**Background**
Music students and travelling players want a metronome that needs no battery, sits on a piano lid or shelf, and goes home in a pocket or instrument case. We want a small wind-up metronome with a pendulum in plain view, beating time with an audible click. It is a low-priced product, so cost matters a great deal, but a wrong tempo makes it worthless.

**Goals**
- Tempo from 40 to 200 beats a minute, in at least 25 marked settings, each within 5%.
- Even beats: the longer no more than 1.05 times the shorter.
- At least 20 minutes at 120 beats a minute on one winding.
- Click heard by the player at arm's length in a quiet room.
- The tempo setting moves under a finger force of 0.5 to 2 N and otherwise stays put.
- For carrying, the pendulum is held still and whatever winds the product travels with it.

**Constraints**
- Packed size at most 125 mm high, 32 mm wide and 60 mm deep; mass at most 80 g.
- Children will wind it past the end. That must do no harm.
- A finger may push sideways on the pendulum with 8 N, at the end of its swing or while it is held for carrying, without damage.
- Used indoors at 10 to 35 °C, in dry or humid rooms, on a level surface. It need not be sealed.
- 60,000 a year.
- The maker is an ordinary clock and instrument firm. It has or regularly buys turning, gear cutting, plastics moulding, die casting, presswork, wire and spring forming, heat treatment, plating, printing, woodwork and standard fasteners, and it assembles by hand with simple jigs.

## Design

**A slow beat in a short case**

Forty beats a minute is a full swing every 3 s. A plain hanging pendulum of that period is 9.81 × 3² / 4π² = 2.2 m long, and I have 125 mm. So I balance the pendulum: a fixed bob below the pivot, and a sliding weight above it that almost cancels the bob. Raising the weight cuts the restoring moment and adds inertia, so one short slide covers the whole range.

The bob, 5.2 g with its clamp, sits 27.7 mm below the pivot and pulls down with 144 g mm. With the 1.9 g weight at the top tick, about 5.6 g mm is left, on an inertia near 12,200 g mm². That beats 60/π × √(5.6 × 9,810 / 12,200) = 40.5 a minute, or 40 with a 25° swing. Lowering the weight 38.6 mm adds 73 g mm and cuts the inertia to about 6,900, which gives about 200.

The price is sensitivity. One percent of the bob's moment is 1.4 g mm, a quarter of what is left at 40. No casting holds that, so the bob can be set 1.5 mm up or down on the rod, worth 7.8 g mm, and locked by a set screw.

A rod inside the case would be better protected. But even at 12° of swing, the raised weight reaches 56 × sin 12° + 5.6 = 17 mm from the middle, and the widest case allowed has 14.5 mm inside. The pendulum therefore hangs in front, with a guard round its pivot.

**Bearings for almost no torque**

At 40 beats, gravity returns the pendulum from 25° with only 0.055 × sin 25° = 0.023 N mm. A plain 1.2 mm pivot carrying the 10 g pendulum would rub with about 0.15 × 0.1 × 0.6 = 0.009 N mm, over a third of that. I use 60° cones with 0.1 mm tip radii in hard 90° cups, which rub at a radius of about 0.1 mm. The shaft is hardened 420 stainless and the cups are case-hardened steel. The front cup is an M3 screw, the sound button. Backing it off a fifth of a turn sets 0.1 mm of end float.

**Getting the clockwork in**

The mainspring barrel carries the 63-tooth gear, 25.7 mm across its tips. Facing forward, in the widest case, it would have 0.15 mm a side after two case walls and two frame walls. I turn it edge-on, where the depth is, and its arbor then ends at the right side for the key.

The escape wheel's axis also runs across the case, 10.3 mm below the pendulum shaft. Its teeth, 8 mm in tip radius, pass 2.3 mm under the shaft and meet two blades on it directly, with no right-angle gears. Nine teeth and a single 7:1 stage give 63 cycles for each barrel turn, so the target of 1,200 cycles needs 19 turns. Two 7:1 stages would need far fewer turns, but also seven times the spring torque and another shaft and wheel.

The spring is hard 301 strip, 0.05 × 2.2 mm and about 1,385 mm long. It makes 23 coils lying against the barrel wall and 53 on the core. Of those 30 turns I count on 24, from about 1 down to 0.4 N mm. Bending stress at 1 N mm is 6 / (2.2 × 0.05²) = 1,090 MPa. The outer hook sits in one of four notches and should slip to the next at about 1.25 N mm, so that the key can't overload the gears.

The blades have 45° ramps that end 0.7 mm from the middle. With a 1 mm thick tooth, the push starts at 5° before the middle, where 0.5 + 2.3 × sin 5° = 0.7. At 10° past the middle the next tooth lands 0.2 mm clear of the other ramp. That landing is the click. The wheel is solid brass because it is the hammer, and tooth pressure pushes the shaft toward the sound button, which leads the blow into the case.

I can't simply buy loudness with a stronger spring. Tooth pressure is already 1 / 7 / 8 = 0.018 N. At a friction of 0.2 and a radius of 2.3 mm it rubs with 0.008 N mm, a third of the returning torque at 40.

**What the player touches**

The scale is a 0.3 mm aluminium plate with 33 pierced ticks, through which the white front shows. The inner 0.65 mm of the top six opens on the catch's fitting window instead, which I accept. The closest ticks are 0.55 mm apart. In one column only 0.2 mm of metal would stand between them, less than the plate's thickness, so they alternate left and right and keep 0.8 mm.

A leaf spring in the weight presses on the rod to hold the setting. A catch above the scale slides 2.6 mm and takes the rod's tip for carrying. The key is pushed between two moulded jaws in the back, and its wing stays inside the depth of the case's foot.

**Making it**

At 60,000 a year, moulds and press tools pay for themselves. Front, shell and base are ABS with 1.5 mm walls and draft; only the shell needs a slide, for the winding recess. The chassis is one acetal moulding that carries all three shafts. Moulded holes would scatter too much, so the holes that place the shafts are cut afterwards in one jig. Side plate, barrel, pallet and catch are acetal too, the ratchet is nylon, and the pinion is PBT, moulded through the escape wheel's square hole.

Escape wheel, bridge, rod, scale, clamp and leaf spring are stamped. Bob, weight and key wing are zinc castings, which puts mass in a small shape and needs draft. Arbor, hub, pin, cups, pendulum shaft and key stem are cold headed, then threaded, drilled or ground where they must fit. Cold heading isn't among the maker's usual trades, so a supplier has to be found, or they must be turned. I buy ten 2.2 × 6.5 mm tapping screws, the M2 set screw and the M3 lock nut.

**Putting it together**

The spring goes on the ratchet's core, the barrel over it, and the arbor is pressed in. Hub, weight and bob go on the rod, and pallet and rod on the pendulum shaft. The chassis takes the rear bush, the pendulum, the bridge and the sound button with its nut. The escape pin is pressed in until its collar meets a 0.05 mm shim on the pinion, and the shim is drawn out. Then come the spring motor and side plate.

Catch, scale and movement go into the front. While it runs, the pallet is turned on its shaft until the beat is even, midway between what suits the escape wheel at either end of its float, and the bob is set for 41. Shell, base and key close it.

**Check**

Range and settings: met with the present pendulum, 40 to 200 in 33 ticks where 25 are asked. The plate has no figures, so a printed key to the ticks must come in the box, and is still to be drawn up. Accuracy: missed at worst. Both end ticks are within 5% by mass and distance, but this is to be tested. If pallet friction rises after the bob is set, I estimate that the top tick could run 9% slow when fully wound. The bob is therefore set for 41 instead of 40, itself 2.5% fast, but 41 × 0.91 = 37.3 is still 7% slow. That misses the 5%, so the bob must be cast at least twice as heavy and the weight 2.3 times, as the rod's own moment stays the same: the returning torque doubles, the teeth rub no harder, and 9% becomes about 4.5%. Set for 40, that would be too near the limit, but set for 41 it leaves the top tick at 41 × 0.955 = 39.2, or 2% slow. The change adds some 8 g, and the castings' outlines, the swing, the ticks and the running time have to be worked out again. Neither this nor the sprung cup below is in the model that follows yet, and it can't be released without both.

Evenness: not shown yet, and to be tested. A nylon pinion would need 0.15 mm of end float, as less would risk a seized pinion in humid rooms. The escape wheel could then lie 0.075 mm off centre, which is 1.9° at 2.3 mm. I estimate a ratio of 1.06 for that, and 1.09 while the nylon is dry. So the pinion is moulded in PBT, which hardly swells, and its end float is 0.05 mm. With the beat set midway between what suits the wheel at either end of its float, 0.025 mm or 0.6° is left, and a ratio of about 1 + 0.06 × 0.6 / 1.9 = 1.02. This leaves out the error in turning the pallet by hand. A ratio of 1.05 allows 1.9 × 0.05 / 0.06 = 1.6° in all, so a jig that sets it well within 1° has to be worked out.

Running time: not shown yet. The present pendulum has turns enough, 24 × 63 × 2 = 3,024 beats, or 25 minutes at 120, but whether the last 0.4 N mm still swings it past 10° has to be worked out; still open with the heavier one. Click: to be tested. Each blow is only about 0.03 mJ, so it will be quiet. If it is lost at arm's length, the bridge must be made to drive a thinner wall of the case. Setting force: about 1 N, to be tested. The weight itself pulls with only 0.02 N, so it stays put.

Size: met, at 110 × 28.1 × 51.5 mm over the winding rim and guard, with 125 × 32 × 60 allowed. Mass: about 55 g estimated, or 63 g with the heavier pendulum, to be weighed. Carrying: the pendulum is caught and the key stowed, but the jaws are only 0.08 mm tighter than the key, so their grip is to be tested, and the jaws moulded closer if it is slack.

Overwinding: to be tested. The hook should slip, but at 1.25 N mm the strip is at about 1,360 MPa, the edge of what it bears. The notches must therefore be eased until it slips nearer the 1 N mm of a full winding.

The 8 N push: missed at the pivots, the rest to be tested. At the end of the swing the rod leans on a stop 8 mm from the pivot and sees 8 × 56.3 / 1.06 = 425 MPa, under half the yield of hard strip. But the pivots take about 56 N, which may mark their fine tips, and the brief allows no damage. The rear cup must therefore be held against a stop by a spring, which keeps the end float in running but gives under such a push, so that the tips slide aside and the thicker part of the pivots leans on the cups' mouths; the spring's force has to be worked out. While parked, a catch stem 1.3 mm square would see about 57 MPa, against some 65 for acetal. That is a thin margin, and acetal gets weaker toward 35 °C. The stem is therefore 1.6 mm square, widened toward the middle to stay clear of the ticks, which gives 57 × (1.3 / 1.6)³ = 31 MPa.

With the weight set below the second-lowest tick, it meets the guard at 40° or more, before the rod reaches its 50° stops; running needs about 25°. There the guard takes the push through the weight, and what both bear has to be worked out. Humidity and temperature: to be tested. The sound button and the rear bush are bare steel and would rust in a humid room, so they must be plated outside their cups. Cost: not costed; pieces and handwork have to be priced before release.

design.py (build123d, millimetres) builds the pieces and their assembly, and ends with product, the parts list, where each made piece names the folder of its shop programs. Its other words: bodies: what moves as one, the first standing still; joins: how the copies of a body hold; joints: a tree, each at 0 in the pose drawn; after: joints that move first; holds_by: the pair that keeps a setting, or hand, or load; stops: copies that meet at the end of a range; couples: gears, screws, belts and cables; followers: pushed along until they touch; springs: their two ends; order: each copy with the way it comes from, and how far; show: about six seconds of the product at work; comes_out: pulls right out; limbs: a latch, tab or flap that bends as part of its piece; yearly: how many are made in a year; spec: the ratings, loads, sizes and flows of such a product. Part 1 of 2:

FILE: design.py
"""Compact clockwork metronome, 40 to 200 beats a minute."""
from math import acos, asin, atan2, cos, degrees, pi, radians, sin, sqrt, tan

from build123d import *


def rise(run, angle):
    return run * tan(radians(angle))


def polar(r, angle):
    return r * cos(radians(angle)), r * sin(radians(angle))


# Case
HEIGHT, WIDTH, DEPTH = 110, 28, 41
WALL, DRAFT, CASE_DRAFT = 1.5, 1, 0.6
KNEE = 41.5  # above this height the front leans back
LEAN, SEAM_LEAN = 3, 2
SEAM_Y, SEAT_Z = 7, 4  # where front, shell and base meet
STEP, FLARE = 0.5, 4  # the shell stands proud of the front, whose sides flare toward it
BROW, FRONT_R, EDGE_R = 107, 1.2, 1.8
PANEL_W, PANEL_BOTTOM, PANEL_TOP, PANEL_DEPTH = 22.4, 42, 105, 0.5
GUARD_W, GUARD_OUT, GUARD_Z, GUARD_LIP = 26, 10.5, 32.5, 5
WAIST, HUMP = (39.8, 30), (37, 55.5)
BACK = [(25.8, 71.5), (25, 92), (20.8, 106), (12, 109.8)]
CREASE, CHEEK = (19.5, 45), 0.6
RECESS_D, RECESS_X, RIM_D, RIM_H, KEYHOLE_D = 15.3, 12, 19.5, 0.3, 4.6
FOOT_H, FOOT_L, NOTCH_W, REAR_FOOT = 0.6, 6, 6.2, (11.5, 37)
APRON_TOP = 33.3

# Tapping screws ST 2.2 x 6.5 and their places
SCREW_D, SCREW_L, SCREW_HEAD, PILOT_D, CLEAR_D, WELL_D, BOSS_D = 2.2, 6.5, 4.2, 1.8, 2.4, 4.8, 4.8
BOSS_H = 6
EAR_X, EAR_Z, SHELL_SCREW_Z, BASE_SCREW_Y, BASE_SCREW_Z = 6.5, 47, (60, 84), (8, 29), 2.3
POSTS = [(10.2, 13.5), (27, 39.6)]

# Pendulum: x across, y up the rod, z along the shaft toward the front, from the pivot.
# Its bob is 5.2 g with the clamp, and its weight 1.9 g. It swings about 25 degrees each way.
PIVOT_Y, PIVOT_Z, SWING = -2.4, 36.5, 50
ROD_W, ROD_T, ROD_TOP, EAR_W, EYE_D = 2.4, 1.1, 64.3, 3, 6.4
BOB_Y, BOB_W, BOB_H, BOB_T, BOB_BACK = -27.7, 16.5, 12.6, 4.5, -0.8
BOB_CORE_D, BOB_CORE_L, BOB_CORES, BOB_STUD_X, BOB_SET, TAIL_L, CHANNEL_W = 2.6, 2.4, (7.2, 7), 2.9, 1.5, 3, ROD_W + 0.1
CLAMP_W, CLAMP_H, CLAMP_T, SET_D, SET_L = 10, 5, 1.5, 2, 2  # set screw M2 x 2
WEIGHT_Y, WEIGHT_W, WEIGHT_H, WEIGHT_CORNER, WEIGHT_FRONT, WEIGHT_BACK = 22.1, 11.2, 13, 2.2, 2.7, -1.1
WEIGHT_WALL, WEIGHT_SKIN, WEIGHT_RIB, WEIGHT_RIB_Y, WEIGHT_STUD_X = 0.8, 1.1, 0.9, -8.9, 3
STUD_D, STUD_HEAD_D, STUD_HEAD_H = 1.4, 2.1, 0.6
LEAF_Y, LEAF_T, LEAF_W, LEAF_Z, LEAF_ROOT, LEAF_RUN, LEAF_TIP, LEAF_R = -6, 0.15, 2, -1, 1.9, 3.2, 0.6, 0.8
LEAF_ANGLE, LEAF_FREE = 5, 5
SHAFT_D, SHAFT_BODY_D, FIT, PIVOT_D, CONE, TIP_R, FLOAT = 2, 2.5, 0.03, 1.2, 30, 0.1, 0.1
CUP_D, CUP_MOUTH, BUSH_D, BUSH_L, BUSH_FLANGE_D, BUSH_FLANGE_T = 1.5, 0.7, 2.6, 2.4, 3.6, 0.5
HUB_D, HUB_L, SPIGOT_D, STAKE_D, STAKE_H = 4.6, 2.6, 3, 3.7, 0.35
BUTTON_D, BUTTON_PITCH, BUTTON_L, BUTTON_Z, BUTTON_SLOT, NUT_AF, NUT_H = 3, 0.5, 4.4, 1.5, (0.5, 0.8), 5.5, 1.5  # M3
BRIDGE_Z, BRIDGE_T, BRIDGE_H, BRIDGE_X = 1.6, 1.5, 5.6, 7.5

# Scale and catch, in the pendulum's frame
SCALE_W, SCALE_T, SCALE_BOTTOM, SCALE_TOP = 20, 0.3, 8, 63.1
TICK_TOP, TICK_X, TICK_L, TICK_W = 62.3, 4, 3.2, 0.35
# 40 to 200 beats a minute, left and right in turn. Each stands where this pendulum beats its tempo
TICKS = [0, 0.55, 1.2, 1.85, 2.55, 3.3, 3.85, 4.45, 5.05, 5.7, 6.55, 7.4, 8.3, 9.25, 10.15, 11.1, 12.05,
         13, 14, 15, 16, 17, 18.5, 20.05, 21.6, 23.15, 25.25, 27.4, 29.55, 31.75, 34, 36.25, 38.6]
TRAVEL = TICK_TOP + 0.3 - WEIGHT_Y
CATCH_W, CATCH_H, FORK_H, TAB_W, STEM_X, CATCH_LIFT = 5.8, 2.7, 1.3, 1.8, 1.45, 2.6
PRONG_Z, PRONG_DROP, VEE_H, STEM, STEM_L = 0.7, 0.4, 0.8, 1.6, 8.5
CATCH_LEAF_L, CATCH_LEAF_H, CATCH_LEAF_T, CATCH_LEAF_GAP, CATCH_PRELOAD = 18, 3, 0.8, 0.5, 0.25
NUB_Y, NUB_W, DETENT_H, DETENT_ANGLE = 0.8, 1.6, 0.3, 40

# Movement: wheels have their z along the product's x, from the middle of the case.
# Its bearing holes are drilled or reamed after moulding, and RUN comes off the arbor.
ARBOR_Y, ARBOR_Z, ARBOR_END, NOSE_D = 25, 23, 10.8, 3.8
COLLAR_D, COLLAR_X, JOURNAL_D, KNURL_D, TAIL_D, RUN, GAP = 5, 5.2, 3.5, 3, 2.5, 0.06, 0.15
KEY_THREAD, KEY_PITCH, SOCKET_DEPTH, SOCKET_DRILL, SOCKET_MOUTH = 2.5, 0.45, 5.2, 6.8, (2.6, 0.5)  # M2.5 x 0.45
CHASSIS_X, CHASSIS_Y, CHASSIS_WALL, CHASSIS_Z0, CHASSIS_Z1, PLATE_X = 10.1, 2.4, 1.7, 7.7, 42.5, -8.6
WINDOW_W, WINDOW_Z0, WINDOW_Z1, BANK_R, BANK_W = 9, 32.5, 39.6, 8, 3
MODULE, GEAR_TEETH, PINION_TEETH, SHIFT, BACKLASH = 0.4, 63, 9, 0.35, 0.08
BARREL_X, GEAR_W, WEB, ROOM_R, NOTCH_R, NOTCHES, FLANGE_R, FLANGE_T = -2.8, 3, 0.9, 10.3, 11.3, 4, 10.7, 0.7
STRIP_T, STRIP_W, COILS, COIL_PITCH, EYE_PITCH, HOOK_R, HOOK_L = 0.05, 2.2, 34, 0.22, 0.1, 0.3, 0.7
CORE_R, RATCHET_R, RATCHET_ROOT, RATCHET_TEETH, PAWL_L, PAWL_T = 2.8, 5, 4.4, 15, 10, 1.1
ESCAPE_TEETH, ESCAPE_R, ESCAPE_ROOT, ESCAPE_T, ESCAPE_DROP, ESCAPE_SQUARE = 9, 8, 6.4, 1, 10.3, 2.9
PIN_D, PIN_L, PIN_X, PIN_FIT, PIN_BOSS_D, PINION_END, PINION_FLOAT = 1.2, 13.5, -9, 0.05, 3.6, 1.5, 0.05
PIN_COLLAR_D, PIN_COLLAR_T, PIN_HOLE_D, PIN_ROOM = 2.2, 0.5, 1.1, 0.5
PALLET_T, PALLET_R, PALLET_HUB_D, PALLET_PITCH, PALLET_END, PALLET_RIB = 1, 3.2, 3.9, 2.8, 0.4, 3
RAMP_X, RAMP_TIP, RAMP_ANGLE, LOCK_ANGLE = 0.7, 0.05, 45, 6
KEY_Z, KEY_D, KEY_L, KEY_TIP, WING_Z, WING_W, WING_H, WING_T = 76.5, 3.5, 12.5, 4.5, 7.5, 15, 7, 1.8
HOLDER_D, HOLDER_GRIP, HOLDER_SLIT, HOLDER_TIGHT = 5.8, 2, 1.2, 0.08

# Places that follow from the sizes
PENDULUM = Plane((0, PIVOT_Y, PIVOT_Z), x_dir=(1, 0, 0), z_dir=(0, -cos(radians(LEAN)), sin(radians(LEAN))))
SEAT = Plane((0, SEAM_Y, SEAT_Z), x_dir=(1, 0, 0), z_dir=(0, -sin(radians(CASE_DRAFT)), cos(radians(CASE_DRAFT))))
DIAL_Z = PENDULUM.to_local_coords(Vector(0, PANEL_DEPTH, KNEE)).Z
CENTRES = MODULE * (GEAR_TEETH + PINION_TEETH) / 2
ARBOR = PENDULUM.to_local_coords(Vector(0, ARBOR_Y, ARBOR_Z))
ESCAPE_ALONG = ARBOR.Z + sqrt(CENTRES**2 - (ARBOR.Y + ESCAPE_DROP) ** 2)
ESCAPE = PENDULUM.from_local_coords((0, -ESCAPE_DROP, ESCAPE_ALONG))
MESH = degrees(atan2(ESCAPE.Z - ARBOR_Z, ESCAPE.Y - ARBOR_Y))
RAMP_LIFT = rise(RAMP_X - RAMP_TIP, RAMP_ANGLE)
PALLET_Z = ESCAPE_ALONG - (PALLET_PITCH + RAMP_LIFT) / 2
BUSH_Z = PALLET_Z - PALLET_END - 0.6
BEARING = PENDULUM.from_local_coords((0, 0, BUSH_Z - BUSH_FLANGE_T))
WALL_X = CHASSIS_X - WALL
SEAT_X = BARREL_X - WEB - GAP
STRIP_X = SEAT_X - STRIP_W
FLANGE_X = STRIP_X - GAP - FLANGE_T
PINION_X = BARREL_X - GEAR_W - 0.3
KEY_Y = BACK[0][0] - WING_Z
OUT, IN, ALONG = PENDULUM.z_dir, -PENDULUM.z_dir, PENDULUM.y_dir


def face_y(z):
    return rise(max(z - KNEE, 0), LEAN)


def seam_y(z):
    return SEAM_Y + rise(max(z - KNEE, 0), SEAM_LEAN)


def boss_y(z):
    """The end of a screw boss behind the scale."""
    return face_y(z) + PANEL_DEPTH + WALL + BOSS_H


def facing(origin, way):
    return Plane(origin, x_dir=(0, 1, 0) if Vector(way).X else (1, 0, 0), z_dir=way)


def on_rod(y=0, z=0, x=0):
    return PENDULUM.location * Pos(x, y, z)


RIGHT, LEFT, REAR, FORE, UP, DOWN = (1, 0, 0), (-1, 0, 0), (0, 1, 0), (0, -1, 0), (0, 0, 1), (0, 0, -1)
CUT = Mode.SUBTRACT


def outline(points, mode=Mode.ADD):
    """A polygon of (x, y) or (x, y, corner radius), in the current sketch."""
    with BuildSketch() as shape:
        with BuildLine():
            FilletPolyline(*[p[:2] for p in points], radius=[p[2] if len(p) > 2 else 0 for p in points], close=True)
        make_face()
    face = shape.face()
    add(face if face.normal_at().Z > 0 else -face, mode=mode)


def both_sides(points):
    """The right half of an outline, and its mirror image."""
    return points + [(-p[0], *p[1:]) for p in reversed(points)]


def box(x0, x1, y0, y1, mode=Mode.ADD):
    with Locations(((x0 + x1) / 2, (y0 + y1) / 2)):
        Rectangle(abs(x1 - x0), abs(y1 - y0), mode=mode)


def peg(origin, way, d, length, draft=0, mode=Mode.ADD):
    """A round boss or hole that starts with diameter d and narrows by its draft."""
    standing = (Align.CENTER, Align.CENTER, Align.MIN)
    with Locations(facing(origin, way)):
        if draft:
            Cone(d / 2, d / 2 - rise(length, draft), length, align=standing, mode=mode)
        else:
            Cylinder(d / 2, length, align=standing, mode=mode)


def turned(profile):
    """A profile of (r, z), revolved about z."""
    with BuildSketch(Plane.XZ) as section:
        outline(profile)
    revolve(section.sketch, Axis.Z)


def strip(start, heading, moves, t):
    """The section of a bent strip, along its middle line: lengths, and bends as (radius, degrees to the left)."""
    at, sides = Vector(start), ([], [])
    for move in moves:
        left = Vector(polar(1, heading + 90))
        if isinstance(move, tuple):
            r, turn = move
            centre = at + left * r * (1 if turn > 0 else -1)
            for edges, s in zip(sides, (t / 2, -t / 2)):
                edges.append(Edge.make_three_point_arc(*[centre + (at + left * s - centre).rotate(Axis.Z, turn * k / 2) for k in range(3)]))
            at, heading = centre + (at - centre).rotate(Axis.Z, turn), heading + turn
        else:
            to = at + Vector(polar(move, heading))
            for edges, s in zip(sides, (t / 2, -t / 2)):
                edges.append(Edge.make_line(at + left * s, to + left * s))
            at = to
    ends = [Edge.make_line(sides[0][k] @ u, sides[1][k] @ u) for k, u in ((0, 0), (-1, 1))]
    face = Face(Wire(sides[0] + sides[1] + ends))
    add(face if face.normal_at().Z > 0 else -face)


def gear(teeth, shift, phase):
    """Involute teeth of 20 degrees, one of them pointing along phase."""
    pitch, alpha = MODULE * teeth / 2, radians(20)
    base, root, tip = pitch * cos(alpha), pitch + MODULE * (shift - 1.25), pitch + MODULE * (shift + 1)
    thick = MODULE * (pi / 2 + 2 * shift * tan(alpha)) - BACKLASH * (teeth == GEAR_TEETH)
    low = max(base, root)
    flank = [(r, degrees(thick / 2 / pitch + tan(alpha) - alpha - tan(acos(base / r)) + acos(base / r))) for r in (low, (low + tip) / 2, tip)]
    edges = []
    for k in range(teeth):
        a, b = (phase + 360 * n / teeth for n in (k, k + 1))
        up, down = ([polar(r, a + s * half) for r, half in flank] for s in (-1, 1))
        floor = [polar(root, a + flank[0][1]), polar(root, b - flank[0][1])] if root < low else []
        gap = [down[0], *floor, polar(low, b - flank[0][1])]
        edges += [Edge.make_three_point_arc(*up), Edge.make_line(up[-1], down[-1]), Edge.make_three_point_arc(*down), *map(Edge.make_line, gap, gap[1:])]
    add(Face(Wire(edges)))


def front_body(hollow=False):
    """The front as a solid, or the room inside it."""
    top = HEIGHT - STEP
    with BuildPart() as body:
        for z in (0, KNEE, HEIGHT):
            y0, y1 = face_y(z), seam_y(z)
            half = WIDTH / 2 - STEP
            with BuildSketch(Plane.XY.offset(z)):
                if hollow:
                    outline(both_sides([(PANEL_W / 2, y0 + PANEL_DEPTH + WALL), (PANEL_W / 2 + 0.3, y0 + 10)]))
                else:
                    outline(both_sides([(half - rise(y1 - y0, FLARE), y0), (half, y1)]))
        loft(ruled=True)
        slope = Vector(0, BROW - top, seam_y(top) - face_y(BROW))
        bevel = Plane((0, face_y(BROW), BROW), z_dir=slope)
        split(bisect_by=bevel.offset(-WALL * hollow), keep=Keep.BOTTOM)
        if not hollow:
            fillet([e for e in body.edges() if e.center().Z > BROW and abs(e.center().X) > 1], EDGE_R)
            fillet([e for e in body.edges() if all(abs(v.Y - face_y(v.Z)) < 0.01 for v in e.vertices()) and (abs(e.center().X) > 1 or e.center().Z > 100)], FRONT_R)
    return body.part


def guard_room():
    """The inside of the guard, open behind and below, and the window under the scale."""
    with BuildPart() as room:
        for top, wall in ((KNEE - 0.8 * WALL, WALL), (PANEL_BOTTOM, GUARD_LIP)):
            with BuildSketch(Plane.XZ.offset(-2 * WALL)):
                box(-PANEL_W / 2, PANEL_W / 2, 0, top)
            extrude(amount=2 * WALL + GUARD_OUT - wall, taper=CASE_DRAFT)
    return room.part


def make_front():
    with BuildPart() as guard:
        with BuildSketch(Plane.XZ.offset(-WALL)):
            box(-GUARD_W / 2, GUARD_W / 2, GUARD_Z, KNEE)
        extrude(amount=GUARD_OUT + WALL, taper=CASE_DRAFT)
        fillet(guard.edges().group_by(Axis.Y)[0].filter_by(lambda e: e.center().Z > GUARD_Z + 1), 0.8)
    with BuildPart() as front:
        add(front_body())
        add(guard.part)
        with BuildSketch(PENDULUM.offset(DIAL_Z)):  # sunk panel round the scale
            box(-PANEL_W / 2 + 0.1, PANEL_W / 2 - 0.1, 0, PANEL_TOP - PIVOT_Z)
        extrude(amount=2 * PANEL_DEPTH, mode=CUT)
        for side in (1, -1):  # tongues that line up the shell
            with BuildSketch(Plane.YZ.offset(side * (WIDTH / 2 - WALL - 0.1))):
                outline([(seam_y(z) + dy, z) for z, dy in ((52, -1), (53, 1.2), (101, 1.2), (102, -1))])
            extrude(amount=-side * WALL)
        add(front_body(hollow=True), mode=CUT)
        add(guard_room(), mode=CUT)
        split(bisect_by=SEAT, keep=Keep.TOP)
        for x, z in [(-EAR_X, EAR_Z), (EAR_X, EAR_Z), *[(0, z) for z in SHELL_SCREW_Z]]:
            peg((x, boss_y(z), z), FORE, BOSS_D - 0.2, BOSS_H + 0.5, -DRAFT)
            peg((x, boss_y(z), z), FORE, PILOT_D, BOSS_H, CASE_DRAFT, CUT)
        with BuildSketch(PENDULUM.offset(DIAL_Z - SCALE_T)):  # recess that locates the scale
            box(-SCALE_W / 2 - 0.1, SCALE_W / 2 + 0.1, SCALE_BOTTOM - 0.1, SCALE_TOP + 0.05)
        extrude(amount=2 * SCALE_T, mode=CUT)
        with BuildSketch(Plane(on_rod(SCALE_TOP + NUB_Y, DIAL_Z - WALL).position, x_dir=ALONG, z_dir=RIGHT)):  # detent rib for the catch
            ramp = 0.1 + DETENT_H / tan(radians(DETENT_ANGLE))
            outline([(0.1, 0.5), (0.1, 0), (ramp, -DETENT_H), (CATCH_LIFT - ramp, -DETENT_H), (CATCH_LIFT - 0.1, 0), (CATCH_LIFT - 0.1, 0.5)])
        extrude(amount=PANEL_W / 2 + 0.2, both=True)
        foot = on_rod(SCALE_TOP, DIAL_Z).position.Z
        with BuildSketch(Plane.XZ):  # slot for the catch, and a window under the scale that lets its head through
            box(STEM_X - STEM / 2 - 0.1, STEM_X + STEM / 2 + 0.1, foot - STEM_L - CATCH_H - 1.3, foot + STEM + CATCH_LIFT)
            box(-CATCH_W / 2 - 0.15, CATCH_W / 2 + 0.15, foot - CATCH_H - PRONG_DROP - 1.4, foot - 0.6)
        extrude(amount=-SEAM_Y, mode=CUT)
    return front.part


def behind_seam():
    """All that lies behind the seam between front and shell."""
    with BuildPart() as space:
        with BuildSketch(Plane.YZ):
            outline([(SEAM_Y, -30), (80, -30), (80, 140), (seam_y(140), 140), (SEAM_Y, KNEE)])
        extrude(amount=50, both=True)
    return space.part


def shell_body(wall=0):
    """The shell as a solid that runs on past its open front and bottom, or with a wall the room inside."""
    with BuildPart() as body:
        with BuildSketch(Plane.YZ) as side:
            with BuildLine():
                ThreePointArc((DEPTH, 0), WAIST, HUMP)
                Polyline(HUMP, *BACK, (0, HEIGHT + 1), (0, 0), (DEPTH, 0))
            make_face()
            fillet(side.vertices().filter_by(lambda v: v.X > 1 and v.Y > 1), 4)
            if wall:
                offset(amount=-wall, kind=Kind.INTERSECTION)
        extrude(amount=WIDTH, both=True)
        with BuildSketch():
            outline(both_sides([(WIDTH / 2 - wall - rise(y - SEAM_Y, CASE_DRAFT), y) for y in (-1, DEPTH + 1)]))
        extrude(amount=HEIGHT + 2, mode=Mode.INTERSECT)
        fillet([e for e in body.edges() if abs(e.center().X) > 1 and e.center().Y > 3 and e.center().Z > 3], max(EDGE_R - wall, 0.6))
        (y0, z0), (y1, z1) = CREASE, BACK[0]
        lean = (1, rise(1, CASE_DRAFT), CHEEK / (z1 - z0))
        with BuildSketch(Plane((WIDTH / 2 - wall + 0.1, 0, z0), x_dir=polar(1, 90 + CASE_DRAFT), z_dir=lean)):  # the hump's cheeks lean in behind a crease
            outline([(y0, 0), (DEPTH + 2, 0), (DEPTH + 2, z1 - z0), (y1 + wall, z1 - z0)])
        cheek = extrude(amount=1, taper=-60, mode=CUT)
        mirror(cheek, about=Plane.YZ, mode=CUT)
    return body.part


def shell_room():
    """The room in the shell, less the pad behind the winding recess, the screw tubes and the key's holder."""
    with BuildPart() as holder:
        peg((0, KEY_Y, KEY_Z), REAR, HOLDER_D, WING_Z, -DRAFT)
        with BuildSketch(facing((0, KEY_Y, KEY_Z), REAR)):
            Rectangle(2 * HOLDER_D, HOLDER_SLIT)
        extrude(amount=WING_Z, taper=CASE_DRAFT, mode=CUT)
    with BuildPart() as room:
        add(shell_body(WALL))
        with BuildSketch(Plane((RECESS_X - 1 + rise(ARBOR_Y, CASE_DRAFT), 0, 0), x_dir=polar(1, 90 + CASE_DRAFT), z_dir=polar(1, CASE_DRAFT))):
            r = RECESS_D / 2 + WALL
            outline([(ARBOR_Y - r, ARBOR_Z - r, r - 1), (DEPTH + 1, ARBOR_Z - r - 0.3), (DEPTH + 1, ARBOR_Z + r + 0.3), (ARBOR_Y - r, ARBOR_Z + r, r - 1)])
        extrude(amount=3, dir=RIGHT, mode=CUT)
        for z in SHELL_SCREW_Z:
            peg((0, boss_y(z), z), REAR, WELL_D + 2.4, 30, -CASE_DRAFT, CUT)
        add(holder.part, mode=CUT)
    return room.part

def make_shell():
    side = WIDTH / 2 - rise(ARBOR_Y - SEAM_Y, CASE_DRAFT)
    with BuildPart() as shell:
        add(shell_body())
        add(shell_room(), mode=CUT)
        add(behind_seam(), mode=Mode.INTERSECT)
        split(bisect_by=SEAT, keep=Keep.TOP)
        with BuildSketch(facing((0, ARBOR_Y, ARBOR_Z), UP)) as rim:  # raised rim round the winding recess
            outline([(side - 0.3, RECESS_D / 2), (side + RIM_H, RECESS_D / 2), (side + RIM_H, RIM_D / 2 - 0.5, 0.6), (side - 0.3, RIM_D / 2 + 0.2)])
        revolve(axis=Axis((0, ARBOR_Y, ARBOR_Z), RIGHT))
        with BuildSketch(facing((0, ARBOR_Y, ARBOR_Z), UP)):
            outline([(RECESS_X, 0), (RECESS_X, RECESS_D / 2, 0.5), (side + RIM_H + 0.1, RECESS_D / 2 + 0.35), (side + RIM_H + 0.1, 0)])
        revolve(axis=Axis((0, ARBOR_Y, ARBOR_Z), RIGHT), mode=CUT)
        peg((RECESS_X, ARBOR_Y, ARBOR_Z), LEFT, KEYHOLE_D, 2, mode=CUT)
        for z in SHELL_SCREW_Z:
            peg((0, boss_y(z) + WALL, z), REAR, WELL_D, 30, -CASE_DRAFT, CUT)
            peg((0, boss_y(z), z), REAR, CLEAR_D, WALL, mode=CUT)
        with BuildSketch(facing((0, KEY_Y, KEY_Z), UP)):  # the key is pushed in here, between two springy jaws
            grip = (KEY_D - HOLDER_TIGHT) / 2
            outline([(0, 0), (grip, 0), (grip, HOLDER_GRIP), (KEY_D / 2 + 0.3, WING_Z + 1), (0, WING_Z + 1)])
        revolve(axis=Axis((0, KEY_Y, KEY_Z), REAR), mode=CUT)
    return shell.part

def make_base():
    half, rear = WIDTH / 2, WIDTH / 2 - rise(DEPTH - SEAM_Y, CASE_DRAFT)
    floor = FOOT_H + WALL
    with BuildPart() as base:
        with BuildSketch(Plane.XY.offset(SEAT_Z + 0.5)):
            outline(both_sides([(GUARD_W / 2, 0, FRONT_R), (half - STEP, SEAM_Y), (half, SEAM_Y + 1), (rear, DEPTH, EDGE_R)]))
        extrude(amount=-SEAT_Z - 0.5, taper=DRAFT)
        split(bisect_by=SEAT, keep=Keep.BOTTOM)
        with BuildSketch(Plane.XY.offset(floor)):  # lip inside the shell
            outline(both_sides([(half - WALL - 0.1, SEAM_Y + 2), (rear - WALL - 0.1, DEPTH - WALL - 0.3, 0.6)]))
        extrude(amount=3.3, taper=DRAFT)
        with BuildSketch(Plane.XY.offset(floor)):
            outline(both_sides([(PANEL_W / 2, PANEL_DEPTH + WALL + 0.1), (rear - WALL - 1.1, DEPTH - WALL - 1.4)]))
        extrude(amount=4, taper=-DRAFT, mode=CUT)
        with BuildSketch():  # the front feet are what is left of the bottom
            box(-WIDTH, WIDTH, FOOT_L, DEPTH + 1)
            box(-NOTCH_W / 2, NOTCH_W / 2, -1, FOOT_L)
        extrude(amount=FOOT_H, mode=CUT)
        for side in (1, -1):
            peg((side * REAR_FOOT[0], REAR_FOOT[1], FOOT_H), DOWN, 3, FOOT_H, 15)
        with BuildSketch(Plane.XY.offset(SEAT_Z)):
            box(-PANEL_W / 2, PANEL_W / 2, -1, PANEL_DEPTH)
        extrude(amount=-SEAT_Z, taper=-DRAFT, mode=CUT)
        with BuildSketch(Plane.XY.offset(SEAT_Z - 0.1)):  # apron: the sunk panel behind the bob
            box(-PANEL_W / 2 + 0.1, PANEL_W / 2 - 0.1, PANEL_DEPTH + 0.01, PANEL_DEPTH + WALL + 0.1)
        extrude(amount=APRON_TOP - SEAT_Z, taper=CASE_DRAFT)
        for y in BASE_SCREW_Y:
            peg((0, y, floor), UP, WELL_D + 2.6, BASE_SCREW_Z + WALL - floor, DRAFT)
            peg((0, y, 0), UP, WELL_D, BASE_SCREW_Z, mode=CUT)
            peg((0, y, 0), UP, CLEAR_D, SEAT_Z, mode=CUT)
    return base.part


SCALE_OUTLINE = both_sides([(SCALE_W / 2, SCALE_BOTTOM, 0.3), (SCALE_W / 2, SCALE_TOP, 0.3)])
TICK_PLACES = [(TICK_X if k % 2 else -TICK_X, TICK_TOP - drop) for k, drop in enumerate(TICKS)]


def make_scale():
    """A black plate too thin to engrave, so its ticks are pierced"""
    with BuildPart() as scale:
        with BuildSketch():
            outline(SCALE_OUTLINE)
            with Locations(*TICK_PLACES):  # the ticks go right through, so that the white front shows in them
                SlotOverall(TICK_L, TICK_W, mode=CUT)
        extrude(amount=SCALE_T)
    return scale.part


def make_catch():
    """Pushed down, the vee of its fork gathers the rod's tip. A leaf behind the front clicks over a rib, under about 4 N."""
    floor, half, leaf = -ROD_T / 2 - 0.5, EAR_W / 2 + 0.1, DIAL_Z - WALL - CATCH_LEAF_GAP
    with BuildPart() as catch:
        with BuildSketch(Plane.XY.offset(DIAL_Z)):
            box(-CATCH_W / 2, CATCH_W / 2, 0, FORK_H)
            box(STEM_X - TAB_W / 2, STEM_X + TAB_W / 2, 0, CATCH_H)  # thumb tab
        extrude(amount=floor - DIAL_Z)
        with BuildSketch(Plane.XY.offset(floor - 0.5)):  # the fork has a second prong, and both have a lead-in
            outline([(half, FORK_H), (half, VEE_H - PRONG_DROP), (CATCH_W / 2 - 0.1, -PRONG_DROP), (CATCH_W / 2, -PRONG_DROP), (CATCH_W / 2, FORK_H)])
            mirror(about=Plane.YZ)
        extrude(amount=PRONG_Z - floor + 0.5)
        with BuildSketch(Plane.XZ):  # stem
            box(STEM_X - STEM / 2, STEM_X + STEM / 2, leaf, DIAL_Z)
        extrude(amount=-STEM)
        with BuildSketch(Plane.XZ):  # its tail runs behind the scale and keeps it square
            box(STEM_X - STEM / 2, STEM_X + STEM / 2, leaf - 0.2, DIAL_Z - SCALE_T - 0.1)
        extrude(amount=STEM_L, taper=CASE_DRAFT)
        with BuildSketch(Plane.YZ.offset(STEM_X)):  # leaf
            box(NUB_Y - CATCH_LEAF_H / 2, NUB_Y + CATCH_LEAF_H / 2, leaf - CATCH_LEAF_T, leaf)
        extrude(amount=CATCH_LEAF_L / 2, both=True)
        with BuildSketch(*[Plane.YZ.offset(STEM_X + side * (CATCH_LEAF_L - NUB_W) / 2) for side in (1, -1)]):  # its nubs
            nub = CATCH_LEAF_GAP + CATCH_PRELOAD
            foot = nub / tan(radians(DETENT_ANGLE))
            outline([(NUB_Y - foot, leaf), (NUB_Y + foot, leaf), (NUB_Y, leaf + nub)])
        extrude(amount=NUB_W / 2, both=True)
    return catch.part


BRIDGE_PILOTS = [on_rod(z=BRIDGE_Z, x=x).position for x in (-BRIDGE_X, BRIDGE_X)]
PILOT_L = SCREW_L - BRIDGE_T + 0.6
PIN_SEAT = (PINION_END + PINION_FLOAT / 2, ESCAPE.Y, ESCAPE.Z)
PIN_TIP, PIN_SHOULDER = PIN_X + PIN_L, PINION_X - PINION_FLOAT / 2
PIN_FLOOR = PIN_TIP + PIN_ROOM


def make_chassis(drilled=True):
    """Carries all three shafts. Only its front and right walls are seen."""
    y0, z0, z1, t = CHASSIS_Y, CHASSIS_Z0, CHASSIS_Z1, CHASSIS_WALL
    ear, fore = boss_y(EAR_Z) + 0.3, PIVOT_Y - BRIDGE_Z - 0.2
    with BuildPart() as chassis:
        with BuildSketch(Plane.YZ.offset(CHASSIS_X)):
            outline([(y0, z0), (33, z0), (33, 34), (31, z1), (y0, z1)])
        extrude(amount=-WALL, taper=CASE_DRAFT)
        with BuildSketch(Plane.YZ.offset(CHASSIS_X)):
            box(y0, 33, z0, z0 + t)  # floor
            box(y0, y0 + t, z0, 18)
            box(y0, y0 + t, WINDOW_Z0, z1)  # front wall
            box(y0, BEARING.Y + t + 0.3, z1 - t, z1)  # roof
            box(ear, ear + t, z1 - t, EAR_Z + 3.4)  # ear, screwed to the front
            with Locations(Pos(BEARING.Y, BEARING.Z) * Rot(0, 0, -LEAN)):  # wall for the rear bush, square to the shaft
                box(-0.09, t - 0.09, -2.4, z1 - BEARING.Z - t / 2)
        extrude(amount=-2 * CHASSIS_X, taper=CASE_DRAFT)
        with BuildSketch(Plane.XZ.offset(-PIVOT_Y + 0.6)):  # banking stops, which the rod meets flat at the ends of its swing
            with Locations(Pos(0, PIVOT_Z) * Rot(0, 0, -SWING)):
                box(ROD_W / 2 + 0.02, BRIDGE_X * cos(radians(SWING)) - 1, BANK_R - BANK_W, BANK_R)
            mirror(about=Plane.YZ)
        extrude(amount=PIVOT_Y - 1.1 - y0, taper=-CASE_DRAFT)
        with BuildSketch(Plane.XZ.offset(-fore)):
            box(-WINDOW_W / 2, WINDOW_W / 2, WINDOW_Z0 - 1, WINDOW_Z1)
        extrude(amount=fore - y0 - t, mode=CUT)
        for side in (1, -1):
            peg((side * BRIDGE_X, fore, PIVOT_Z), REAR, BOSS_D - 0.3, y0 + 0.5 - fore, -DRAFT)
            peg((side * BRIDGE_X, fore, PIVOT_Z), REAR, PILOT_D - 0.4, PILOT_L, DRAFT, CUT)
            peg((side * EAR_X, boss_y(EAR_Z), EAR_Z), REAR, BOSS_D, 1)
            peg((side * EAR_X, boss_y(EAR_Z), EAR_Z), REAR, CLEAR_D, 3, mode=CUT)
        split(bisect_by=PENDULUM.offset(BRIDGE_Z), keep=Keep.BOTTOM)  # seats of the bridge, square to the shaft
        for y in BASE_SCREW_Y:
            peg((0, y, BASE_SCREW_Z + WALL), UP, BOSS_D - 0.2, z0 + 0.5 - BASE_SCREW_Z - WALL, -DRAFT)
            peg((0, y, BASE_SCREW_Z + WALL), UP, PILOT_D, z0 + t - 3, CASE_DRAFT, CUT)
        for y, z in POSTS:  # posts for the side plate, cored from outside
            peg((PLATE_X, y, z), RIGHT, BOSS_D - 0.2, WALL_X - PLATE_X, -CASE_DRAFT)
            peg((PLATE_X, y, z), LEFT, 3.6, 0.5)
            peg((PLATE_X - 0.5, y, z), RIGHT, PILOT_D, SCREW_L, CASE_DRAFT, CUT)
            peg((CHASSIS_X, y, z), LEFT, 2.6, 10, DRAFT, CUT)
        peg(PIN_SEAT, RIGHT, PIN_BOSS_D, WALL_X - PIN_SEAT[0], -DRAFT)
        peg((CHASSIS_X, ESCAPE.Y, ESCAPE.Z), LEFT, 2, CHASSIS_X - PIN_FLOOR - 1.4, DRAFT, CUT)
        peg((CHASSIS_X, ARBOR_Y, ARBOR_Z), LEFT, NOSE_D if drilled else NOSE_D - 0.5, WALL, mode=CUT)
        if drilled:
            peg(PIN_SEAT, RIGHT, PIN_HOLE_D, PIN_FLOOR - PIN_SEAT[0], mode=CUT)
            peg(BEARING + OUT, IN, BUSH_D - 0.1, t + 2, mode=CUT)
            for mouth in BRIDGE_PILOTS:
                peg(mouth, IN, PILOT_D, PILOT_L, mode=CUT)
    return chassis.part


PAWL_ROOT = (ARBOR_Y - PAWL_L, ARBOR_Z + RATCHET_R + 0.15)
PIN_MOUTH = (ESCAPE.Y, ESCAPE.Z, PIN_SHOULDER - PIN_COLLAR_T - PIN_ROOM)


def make_side_plate(drilled=True):
    """Closes the movement and carries the springy pawl."""
    (y, z), outside = PAWL_ROOT, PLATE_X - WALL
    with BuildPart() as plate:
        with BuildSketch(Plane.XY.offset(outside)):
            outline([(6.5, 10.3, 2), (20, 10.3, 2), (31, 19, 2), (31, 42.8, 2), (23.5, 42.8, 2), (18, 32.8, 2), (6.5, 32, 2)])
            box(y, ARBOR_Y + 1.2, ARBOR_Z + RATCHET_ROOT - 1.1, z + PAWL_T + 1.4, CUT)
        extrude(amount=WALL)
        with BuildSketch(Plane.XY.offset(outside)):
            box(y - 1.6, y, z - 0.6, z + PAWL_T + 1.4)
            outline([(y, z), (ARBOR_Y - 2.2, z), (ARBOR_Y - 0.02, ARBOR_Z + RATCHET_ROOT + 0.03), (ARBOR_Y - 0.02, z + PAWL_T), (y, z + PAWL_T)])
        extrude(amount=FLANGE_X - 0.35 - outside)
        for y, z in POSTS:
            peg((y, z, PLATE_X), DOWN, 3.7, 0.6, mode=CUT)
            peg((y, z, PLATE_X), DOWN, CLEAR_D, WALL, mode=CUT)
        peg(PIN_MOUTH, DOWN, PIN_BOSS_D, PIN_MOUTH[2] - PLATE_X, -DRAFT)
        peg(PIN_MOUTH, DOWN, PIN_D + 0.6, 0.6, 30, CUT)  # lead-in for the pin
        peg((ARBOR_Y, ARBOR_Z, outside), UP, TAIL_D if drilled else TAIL_D - 0.5, WALL, mode=CUT)
        if drilled:
            peg(PIN_MOUTH, DOWN, PIN_D + PIN_FIT, PIN_MOUTH[2] - outside, mode=CUT)
    return plate.part


ARBOR_TAIL, SHOULDER_X = PLATE_X - WALL, WALL_X - GAP


def arbor_profile():
    tail, journal, nose = ((d - RUN) / 2 for d in (TAIL_D, JOURNAL_D, NOSE_D))
    return [(0, ARBOR_TAIL), (tail - 0.2, ARBOR_TAIL), (tail, ARBOR_TAIL + 0.3), (tail, PLATE_X + GAP), (KNURL_D / 2, PLATE_X + GAP), (KNURL_D / 2, SEAT_X),
            (journal, SEAT_X), (journal, COLLAR_X), (COLLAR_D / 2, COLLAR_X), (COLLAR_D / 2, SHOULDER_X),
            (nose, SHOULDER_X), (nose, ARBOR_END - 0.2), (nose - 0.2, ARBOR_END), (0, ARBOR_END)]


def make_arbor():
    """Its hollow end is the winding socket. The ratchet is pressed on its knurl up to a shoulder, which leaves the barrel free."""
    drill, mouth = KEY_THREAD - KEY_PITCH, (0, 0, ARBOR_END)
    with BuildPart() as arbor:
        turned(arbor_profile())
        peg(mouth, DOWN, drill, SOCKET_DRILL - drill * 0.2, mode=CUT)
        peg(mouth, DOWN, KEY_THREAD, SOCKET_DEPTH, mode=CUT)
        peg(mouth, DOWN, *SOCKET_MOUTH, mode=CUT)  # clears the key's plain neck, so that its shoulder seats
    return arbor.part


def make_ratchet():
    """Ratchet wheel, spring core and the barrel's cover in one, pressed on the arbor's knurl."""
    hook = STRIP_T / 2 - HOOK_R
    with BuildPart() as ratchet:
        with BuildSketch(Plane.XY.offset(FLANGE_X)):
            step = 360 / RATCHET_TEETH
            outline([polar(r, 90 + step * k + a) for k in range(RATCHET_TEETH) for r, a in ((RATCHET_R, -3), (RATCHET_R, 0), (RATCHET_ROOT, 0))])
        extrude(amount=PLATE_X + GAP - FLANGE_X)
        peg((0, 0, FLANGE_X), UP, 2 * FLANGE_R, FLANGE_T)
        peg((0, 0, STRIP_X - GAP), UP, 2 * CORE_R, STRIP_W + GAP)
        chamfer(ratchet.edges().group_by(Axis.Z)[-1], 0.45)  # opens the spring's eye as it is pushed on
        with BuildSketch(Plane.XY.offset(STRIP_X - GAP)):  # slot for the spring's inner hook
            outline([(0, hook - 1), (CORE_R + 1, hook - 1), (CORE_R + 1, hook + 1.3), (CORE_R - 0.3, hook), (0, hook)])
        extrude(amount=STRIP_W + GAP, mode=CUT)
        peg((0, 0, PLATE_X), UP, KNURL_D - 0.1, -PLATE_X, mode=CUT)
    return ratchet.part


def make_barrel(reamed=True):
    """Houses the mainspring and drives the pinion. Over-wound, the spring's outer hook is drawn out of its notch
    and drops into the next, so the key can't overload the teeth."""
    hook = HOOK_R - STRIP_T / 2
    with BuildPart() as barrel:
        with BuildSketch(Plane.XY.offset(BARREL_X)):
            gear(GEAR_TEETH, -SHIFT, MESH)
        extrude(amount=-GEAR_W)
        peg((0, 0, BARREL_X), UP, COLLAR_D + 0.6, COLLAR_X - GAP - BARREL_X, CASE_DRAFT)
        with BuildSketch(Plane.XY.offset(BARREL_X - WEB)):
            Circle(ROOM_R)
            with PolarLocations(0, NOTCHES):
                outline([(ROOM_R - 1, -0.6), (ROOM_R + 0.3, hook), (NOTCH_R, hook), (NOTCH_R, hook + 1.2), (ROOM_R - 1.5, hook + 4)])
        extrude(amount=-GEAR_W, mode=CUT)
        peg((0, 0, COLLAR_X), DOWN, JOURNAL_D if reamed else JOURNAL_D - 0.5, COLLAR_X - STRIP_X, mode=CUT)
    return barrel.part


SPIRAL = [CORE_R + STRIP_T + (EYE_PITCH * min(k, 2) + COIL_PITCH * max(k - 2, 0)) / 2 for k in range(2 * COILS + 1)]  # its radius at each half turn
SPRING_START = (SPIRAL[0] - HOOK_R - HOOK_L, -HOOK_R)
SPRING_END = (SPIRAL[-1] + HOOK_R + HOOK_L, HOOK_R)
SPRING_MOVES = [HOOK_L, (HOOK_R, 90), *[((a + b) / 2, 180) for a, b in zip(SPIRAL, SPIRAL[1:])], (HOOK_R, -90), HOOK_L]


def make_mainspring():
    """Drawn part wound. Its eye is coiled smaller than the core and grips it, which keeps the hook in its slot.
    It gives 1 to 0.4 N mm over 24 turns, or 24 x 7 x 9 = 1512 cycles."""
    with BuildPart() as spring:
        with BuildSketch():
            strip(SPRING_START, 0, SPRING_MOVES, STRIP_T)
        extrude(amount=STRIP_W)
    return spring.part


def escape_outline():
    """Undercut teeth, so that only their tips touch; one lies on the rear ramp."""
    rest = 90 - LEAN + degrees(asin((PALLET_Z + rise(RAMP_X - ESCAPE_T / 2, RAMP_ANGLE) - ESCAPE_ALONG) / ESCAPE_R))
    tooth = [(ESCAPE_ROOT, 1.9, 0.5), (ESCAPE_R - 0.9, 1.15, 0.5), (ESCAPE_R, 0.85, 0.3), (ESCAPE_R, 0, 0.15), (ESCAPE_ROOT, 0.45, 0.5)]  # radius, way behind the tip, rounding
    return [(*polar(r, rest + 360 * k / ESCAPE_TEETH - degrees(t / r)), corner) for k in range(ESCAPE_TEETH) for r, t, corner in tooth]


ESCAPE_HOLE = both_sides([(ESCAPE_SQUARE / 2, y, 0.5) for y in (-ESCAPE_SQUARE / 2, ESCAPE_SQUARE / 2)])


def make_escape_wheel():
    """Solid brass, as it is also the hammer: each tooth drops 2.2 on to a pallet."""
    with BuildPart() as wheel:
        with BuildSketch():
            outline(escape_outline())
            outline(ESCAPE_HOLE, CUT)
        extrude(amount=ESCAPE_T / 2, both=True)
    return wheel.part


def make_pinion(drilled=True):
    """Moulded through the escape wheel's square hole. It runs on the fixed pin, between its collar and the chassis."""
    with BuildPart() as pinion:
        with BuildSketch(Plane.XY.offset(-ESCAPE_T / 2)):
            gear(PINION_TEETH, SHIFT, MESH + 180 + 180 / PINION_TEETH)
        extrude(amount=PINION_X + 0.2 + ESCAPE_T / 2)
        with BuildSketch():
            outline(ESCAPE_HOLE)
        extrude(amount=ESCAPE_T / 2, both=True)
        peg((0, 0, ESCAPE_T / 2), UP, ESCAPE_SQUARE + 1.3, PINION_END - 0.2 - ESCAPE_T / 2)
        peg((0, 0, PINION_X), UP, 2 * PIN_D, PINION_END - PINION_X)
        peg((0, 0, PINION_X), UP, PIN_D + PIN_FIT if drilled else PIN_D - 0.1, PINION_END - PINION_X, mode=CUT)
    return pinion.part


CUP = [(0, CUP_MOUTH + CUP_D / 2), (CUP_D / 2, CUP_MOUTH), (CUP_D / 2, 0)]  # a cone of 90 degrees, behind a mouth that takes knocks
CUP_REACH = CUP[0][1] - TIP_R * (sqrt(2) - 1) - FLOAT / 2
SHAFT_TIP, SHAFT_TAIL = BUTTON_Z + CUP_REACH, BUSH_Z - CUP_REACH
SHAFT_FRONT, SHAFT_REAR = ROD_T / 2 + STAKE_H, PALLET_Z - PALLET_END

SHOULDERS = (PALLET_Z + PALLET_PITCH + PALLET_T + PALLET_END, -ROD_T / 2 - HUB_L)


def shaft_end(shoulder, step, tip, way):
    """The (r, z) of a seat, a pivot and its cone, from a shoulder to the apex that is rounded to the tip."""
    r, p = (SHAFT_D + FIT) / 2, PIVOT_D / 2
    apex = tip + way * TIP_R * (1 / sin(radians(CONE)) - 1)
    return [(r, shoulder), (r, step - way * 0.2), (r - 0.1, step), (p, step), (p, apex - way * p / tan(radians(CONE))), (0, apex)]


SHAFT_ENDS = [shaft_end(SHOULDERS[0], SHAFT_REAR, SHAFT_TAIL, -1), shaft_end(SHOULDERS[1], SHAFT_FRONT, SHAFT_TIP, 1)]


def make_pendulum_shaft():
    """It rolls on two cone pivots; pallet and hub are pressed up to its shoulders."""
    rear, front = SHAFT_ENDS
    with BuildPart() as shaft:
        with BuildSketch(Plane.XZ) as section:
            outline([*reversed(rear), *[(SHAFT_BODY_D / 2, z) for z in SHOULDERS], *front, *[(-r, z) for r, z in (front[-2], rear[-2])]])
            fillet(section.vertices().filter_by(lambda v: abs(v.X) < 0.01), TIP_R)
            split(bisect_by=Plane.YZ)
        revolve(axis=Axis.Z)
    return shaft.part


def hub_profile(staked=True):
    """Its knurled spigot goes through the rod, staked over or as made."""
    z, r, bore = ROD_T / 2, SPIGOT_D / 2, SHAFT_D / 2
    end = z + STAKE_H * ((STAKE_D / 2) ** 2 - bore**2) / (r**2 - bore**2)
    head = [(r, z), (STAKE_D / 2, z), (STAKE_D / 2, z + STAKE_H), (bore, z + STAKE_H)] if staked else [(r, end), (bore, end)]
    return [(bore, -z - HUB_L), (HUB_D / 2, -z - HUB_L), (HUB_D / 2, -z), (r, -z), *head]


def make_hub(staked=True):
    """Staked in the rod's eye and pressed on the shaft."""
    with BuildPart() as hub:
        turned(hub_profile(staked))
    return hub.part

def make_pallet(reamed=True):
    """Two blades, half a tooth apart, that run dry on the brass teeth. A tooth lands on a blade's face 10 degrees past the middle,
    and pushes on its ramp from 5 degrees before the middle on the way back. The face's slope offsets what rubbing does to the tempo.
    It is a friction fit on the shaft: a key holds its rib while the rod is pushed round to even the beat."""
    length = PALLET_PITCH + PALLET_T + 2 * PALLET_END
    blade = [(RAMP_TIP, RAMP_LIFT), (RAMP_X, 0), (PALLET_R + 1, -rise(PALLET_R + 1 - RAMP_X, LOCK_ANGLE)), (PALLET_R + 1, PALLET_T), (RAMP_TIP, PALLET_T)]
    with BuildPart() as pallet:
        with BuildSketch(Plane.XZ):
            outline(blade)
            outline([(-x, z + PALLET_PITCH) for x, z in blade])
        extrude(amount=PALLET_R + 1)
        peg((0, 0, -PALLET_END), UP, 2 * PALLET_R, length, mode=Mode.INTERSECT)
        with BuildSketch(Plane.XY.offset(-PALLET_END)):
            Circle(PALLET_HUB_D / 2)
            box(-PALLET_T / 2, PALLET_T / 2, 0, PALLET_RIB)
        extrude(amount=length)
        peg((0, 0, -PALLET_END), UP, SHAFT_D if reamed else SHAFT_D - 0.4, length, mode=CUT)
    return pallet.part


LOW_STOP = WEIGHT_Y + WEIGHT_RIB_Y - WEIGHT_RIB / 2 + 0.06
ROD_OUTLINE = both_sides([
    (ROD_W / 2, BOB_Y - TAIL_L, 0.6),
    (ROD_W / 2, -EYE_D / 2, 0.5), (EYE_D / 2, -EYE_D / 4, 1.5), (EYE_D / 2, EYE_D / 4, 1.5), (ROD_W / 2, EYE_D / 2, 0.5),  # eye
    (ROD_W / 2, LOW_STOP - 2), (EAR_W / 2, LOW_STOP - 1.4), (EAR_W / 2, LOW_STOP), (ROD_W / 2, LOW_STOP),  # ears that stop the weight
    (ROD_W / 2, WEIGHT_Y + TRAVEL), (EAR_W / 2, WEIGHT_Y + TRAVEL), (EAR_W / 2, ROD_TOP, 0.5)])


def make_rod():
    with BuildPart() as rod:
        with BuildSketch():
            outline(ROD_OUTLINE)
            Circle(SPIGOT_D / 2, mode=CUT)
        extrude(amount=ROD_T / 2, both=True)
    return rod.part


def stud(x, y, z, t, staked):
    """A cast stud that goes back from z through a sheet t, staked over or as cast."""
    peg((x, y, z), DOWN, STUD_D, t + (0 if staked else STUD_HEAD_H * (STUD_HEAD_D / STUD_D) ** 2))
    if staked:
        peg((x, y, z - t), DOWN, STUD_HEAD_D, STUD_HEAD_H)


def make_bob(staked=True):
    with BuildPart() as bob:
        with BuildSketch(Plane.XY.offset(BOB_BACK)):
            SlotOverall(BOB_W, BOB_H)
        extrude(amount=BOB_T, taper=1.5)
        fillet(bob.edges().group_by(Axis.Z)[-1], 0.3)
        with BuildSketch(Plane.XY.offset(BOB_BACK)):  # cored from behind to its mass
            with GridLocations(*BOB_CORES, 2, 2):
                Circle(BOB_CORE_D / 2)
        extrude(amount=BOB_CORE_L, taper=4, mode=CUT)
        fillet(bob.edges(Select.LAST).group_by(Axis.Z)[-1], 0.4)
        with BuildSketch(Plane.XY.offset(ROD_T / 2)):  # channel for the rod, in which the bob can be set up or down
            box(-CHANNEL_W / 2, CHANNEL_W / 2, -TAIL_L - BOB_SET, BOB_H)
        extrude(amount=BOB_BACK - ROD_T / 2, taper=-1, mode=CUT)
        for x in (BOB_STUD_X, -BOB_STUD_X):
            stud(x, 0, BOB_BACK, CLAMP_T, staked)
    return bob.part


CLAMP_OUTLINE = both_sides([(CLAMP_W / 2, y, 1) for y in (-CLAMP_H / 2, CLAMP_H / 2)])
CLAMP_HOLES = [(STUD_D + 0.1, x, 0) for x in (BOB_STUD_X, -BOB_STUD_X)]


def pierced(shape, holes, t):
    with BuildPart() as plate:
        with BuildSketch():
            outline(shape)
            for d, x, y in holes:
                with Locations((x, y)):
                    Circle(d / 2, mode=CUT)
        extrude(amount=t)
    return plate.part


def make_bob_clamp():
    """Staked across the bob's channel. Its set screw locks the bob on the rod, and is reached with the rod swung aside."""
    return pierced(CLAMP_OUTLINE, [*CLAMP_HOLES, (SET_D, 0, 0)], CLAMP_T)


def make_weight(staked=True):
    """Its origin is the middle of the top edge, which is set on a tick."""
    w, c, deep = WEIGHT_W / 2, WEIGHT_CORNER, WEIGHT_FRONT - WEIGHT_BACK
    with BuildPart() as weight:
        with BuildSketch(Plane.XY.offset(WEIGHT_BACK)):
            outline(both_sides([(w - c, -WEIGHT_H), (w, c - WEIGHT_H), (w, 0)]))
        extrude(amount=deep, taper=1.5)
        chamfer(weight.edges().group_by(Axis.Z)[-1].filter_by(lambda e: e.center().Y < -1), 0.6)
        with BuildSketch(Plane.XY.offset(WEIGHT_FRONT - WEIGHT_SKIN)):  # cored from behind to its mass, above and below a rib
            t = WEIGHT_WALL + rise(deep - WEIGHT_SKIN, 3)
            outline(both_sides([(w - t, WEIGHT_RIB_Y + WEIGHT_RIB / 2, 0.6), (w - t, -t, 0.6)]))
            outline(both_sides([(w - c - t / 2, t - WEIGHT_H, 0.6), (w - t, c + t / 2 - WEIGHT_H, 0.6), (w - t, WEIGHT_RIB_Y - WEIGHT_RIB / 2, 0.6)]))
        extrude(amount=WEIGHT_SKIN - deep, taper=-3, mode=CUT)
        fillet(weight.edges(Select.LAST).group_by(Axis.Z)[-1], 0.3)
        with BuildSketch(Plane.XY.offset(ROD_T / 2)):  # channel for the rod, wider below the rib for its ears
            box(-CHANNEL_W / 2, CHANNEL_W / 2, WEIGHT_RIB_Y - 1, 1)
            box(-EAR_W / 2 - 0.2, EAR_W / 2 + 0.2, -WEIGHT_H - 1, WEIGHT_RIB_Y - 1)
        extrude(amount=WEIGHT_BACK - ROD_T / 2, mode=CUT)
        for side in (1, -1):  # seats of the spring
            peg((side * WEIGHT_STUD_X, LEAF_Y, LEAF_Z + LEAF_T), UP, 2, WEIGHT_FRONT - WEIGHT_SKIN - LEAF_Z - LEAF_T, -2)
            stud(side * WEIGHT_STUD_X, LEAF_Y, LEAF_Z + LEAF_T, LEAF_T, staked)
    return weight.part


def leaf_outline(reach):
    """A cross: the bar is staked to the weight, and the arms reach along the rod."""
    x, y, w = WEIGHT_STUD_X + 1.3, 1.3, LEAF_W / 2
    return both_sides([(w, -reach), (w, -y, 0.3), (x, -y, 0.5), (x, y, 0.5), (w, y, 0.3), (w, reach)])


LEAF_MOVES = [(LEAF_R + LEAF_T / 2, LEAF_ANGLE), LEAF_RUN, (LEAF_R + LEAF_T / 2, -3 * LEAF_ANGLE), LEAF_TIP]


def make_weight_spring():
    """Its two arms press the rod into the weight's channel, so that the weight slides under about 1 N."""
    with BuildPart() as leaf:
        with BuildSketch(Plane.YZ):
            strip((LEAF_ROOT, LEAF_T / 2), 0, LEAF_MOVES, LEAF_T)
        extrude(amount=LEAF_W / 2, both=True)
        mirror(about=Plane.XZ)
        with BuildSketch():
            outline(leaf_outline(LEAF_ROOT))
            with Locations((WEIGHT_STUD_X, 0), (-WEIGHT_STUD_X, 0)):
                Circle(STUD_D / 2 + 0.05, mode=CUT)
        extrude(amount=LEAF_T)
    return leaf.part


BRIDGE_OUTLINE = both_sides([(BRIDGE_X + BRIDGE_H / 2, y, 2) for y in (-BRIDGE_H / 2, BRIDGE_H / 2)])
BRIDGE_HOLES = [(CLEAR_D, x, 0) for x in (BRIDGE_X, -BRIDGE_X)]


def make_bridge():
    """Carries the sound button."""
    return pierced(BRIDGE_OUTLINE, [*BRIDGE_HOLES, (BUTTON_D, 0, 0)], BRIDGE_T)


BUSH_PROFILE = [*CUP, (BUSH_FLANGE_D / 2, 0), (BUSH_FLANGE_D / 2, BUSH_FLANGE_T), (BUSH_D / 2, BUSH_FLANGE_T), (BUSH_D / 2, BUSH_L - 0.3), (BUSH_D / 2 - 0.2, BUSH_L), (0, BUSH_L)]


def make_rear_bush():
    """The rear pivot's hard cup, knurled, and pressed in up to its flange."""
    with BuildPart() as bush:
        turned(BUSH_PROFILE)
    return bush.part


def button_profile(d=BUTTON_D):
    return [*CUP, (d / 2, 0), (d / 2, BUTTON_L), (0, BUTTON_L)]


def make_sound_button():
    """The front pivot's hard cup, which takes each blow of the escapement. It is a screw that sets the shaft's end float."""
    width, depth = BUTTON_SLOT
    with BuildPart() as button:
        turned(button_profile())
        with BuildSketch(Plane.XY.offset(BUTTON_L)):
            Rectangle(2 * BUTTON_D, width)
        extrude(amount=-depth, mode=CUT)
    return button.part


def make_key_stem():
    """Threaded M2.5 for the socket, and knurled in the wing."""
    r, s = KEY_THREAD / 2, KEY_D / 2
    with BuildPart() as stem:
        turned([(0, -KEY_TIP), (r, -KEY_TIP), (r, 0), (s - 0.15, 0), (s, 0.3), (s, KEY_L), (0, KEY_L)])
    return stem.part


def make_key_wing():
    """The grip of the key."""
    with BuildPart() as wing:
        with BuildSketch():
            SlotOverall(WING_W, WING_T)
        extrude(amount=WING_H, taper=1.5)
        with BuildSketch(Plane.XZ):
            outline(both_sides([(WING_W / 2 + 0.1, 0), (WING_W / 2 + 0.1, WING_H, 4)]))
        extrude(amount=WING_T, both=True, mode=Mode.INTERSECT)
        peg((0, 0, 0), UP, KEY_D + 2.8, WING_H, 1.5)
        peg((0, 0, 0), UP, KEY_D - 0.1, KEY_L - WING_Z, mode=CUT)
    return wing.part


def pin_profile():
    r, collar, back, edge = PIN_D / 2, PIN_COLLAR_D / 2, PIN_SHOULDER - PIN_COLLAR_T, 0.15
    return [(0, PIN_X), (r - edge, PIN_X), (r, PIN_X + edge), (r, back), (collar, back), (collar, PIN_SHOULDER),
            (r, PIN_SHOULDER), (r, PIN_TIP - edge), (r - edge, PIN_TIP), (0, PIN_TIP)]
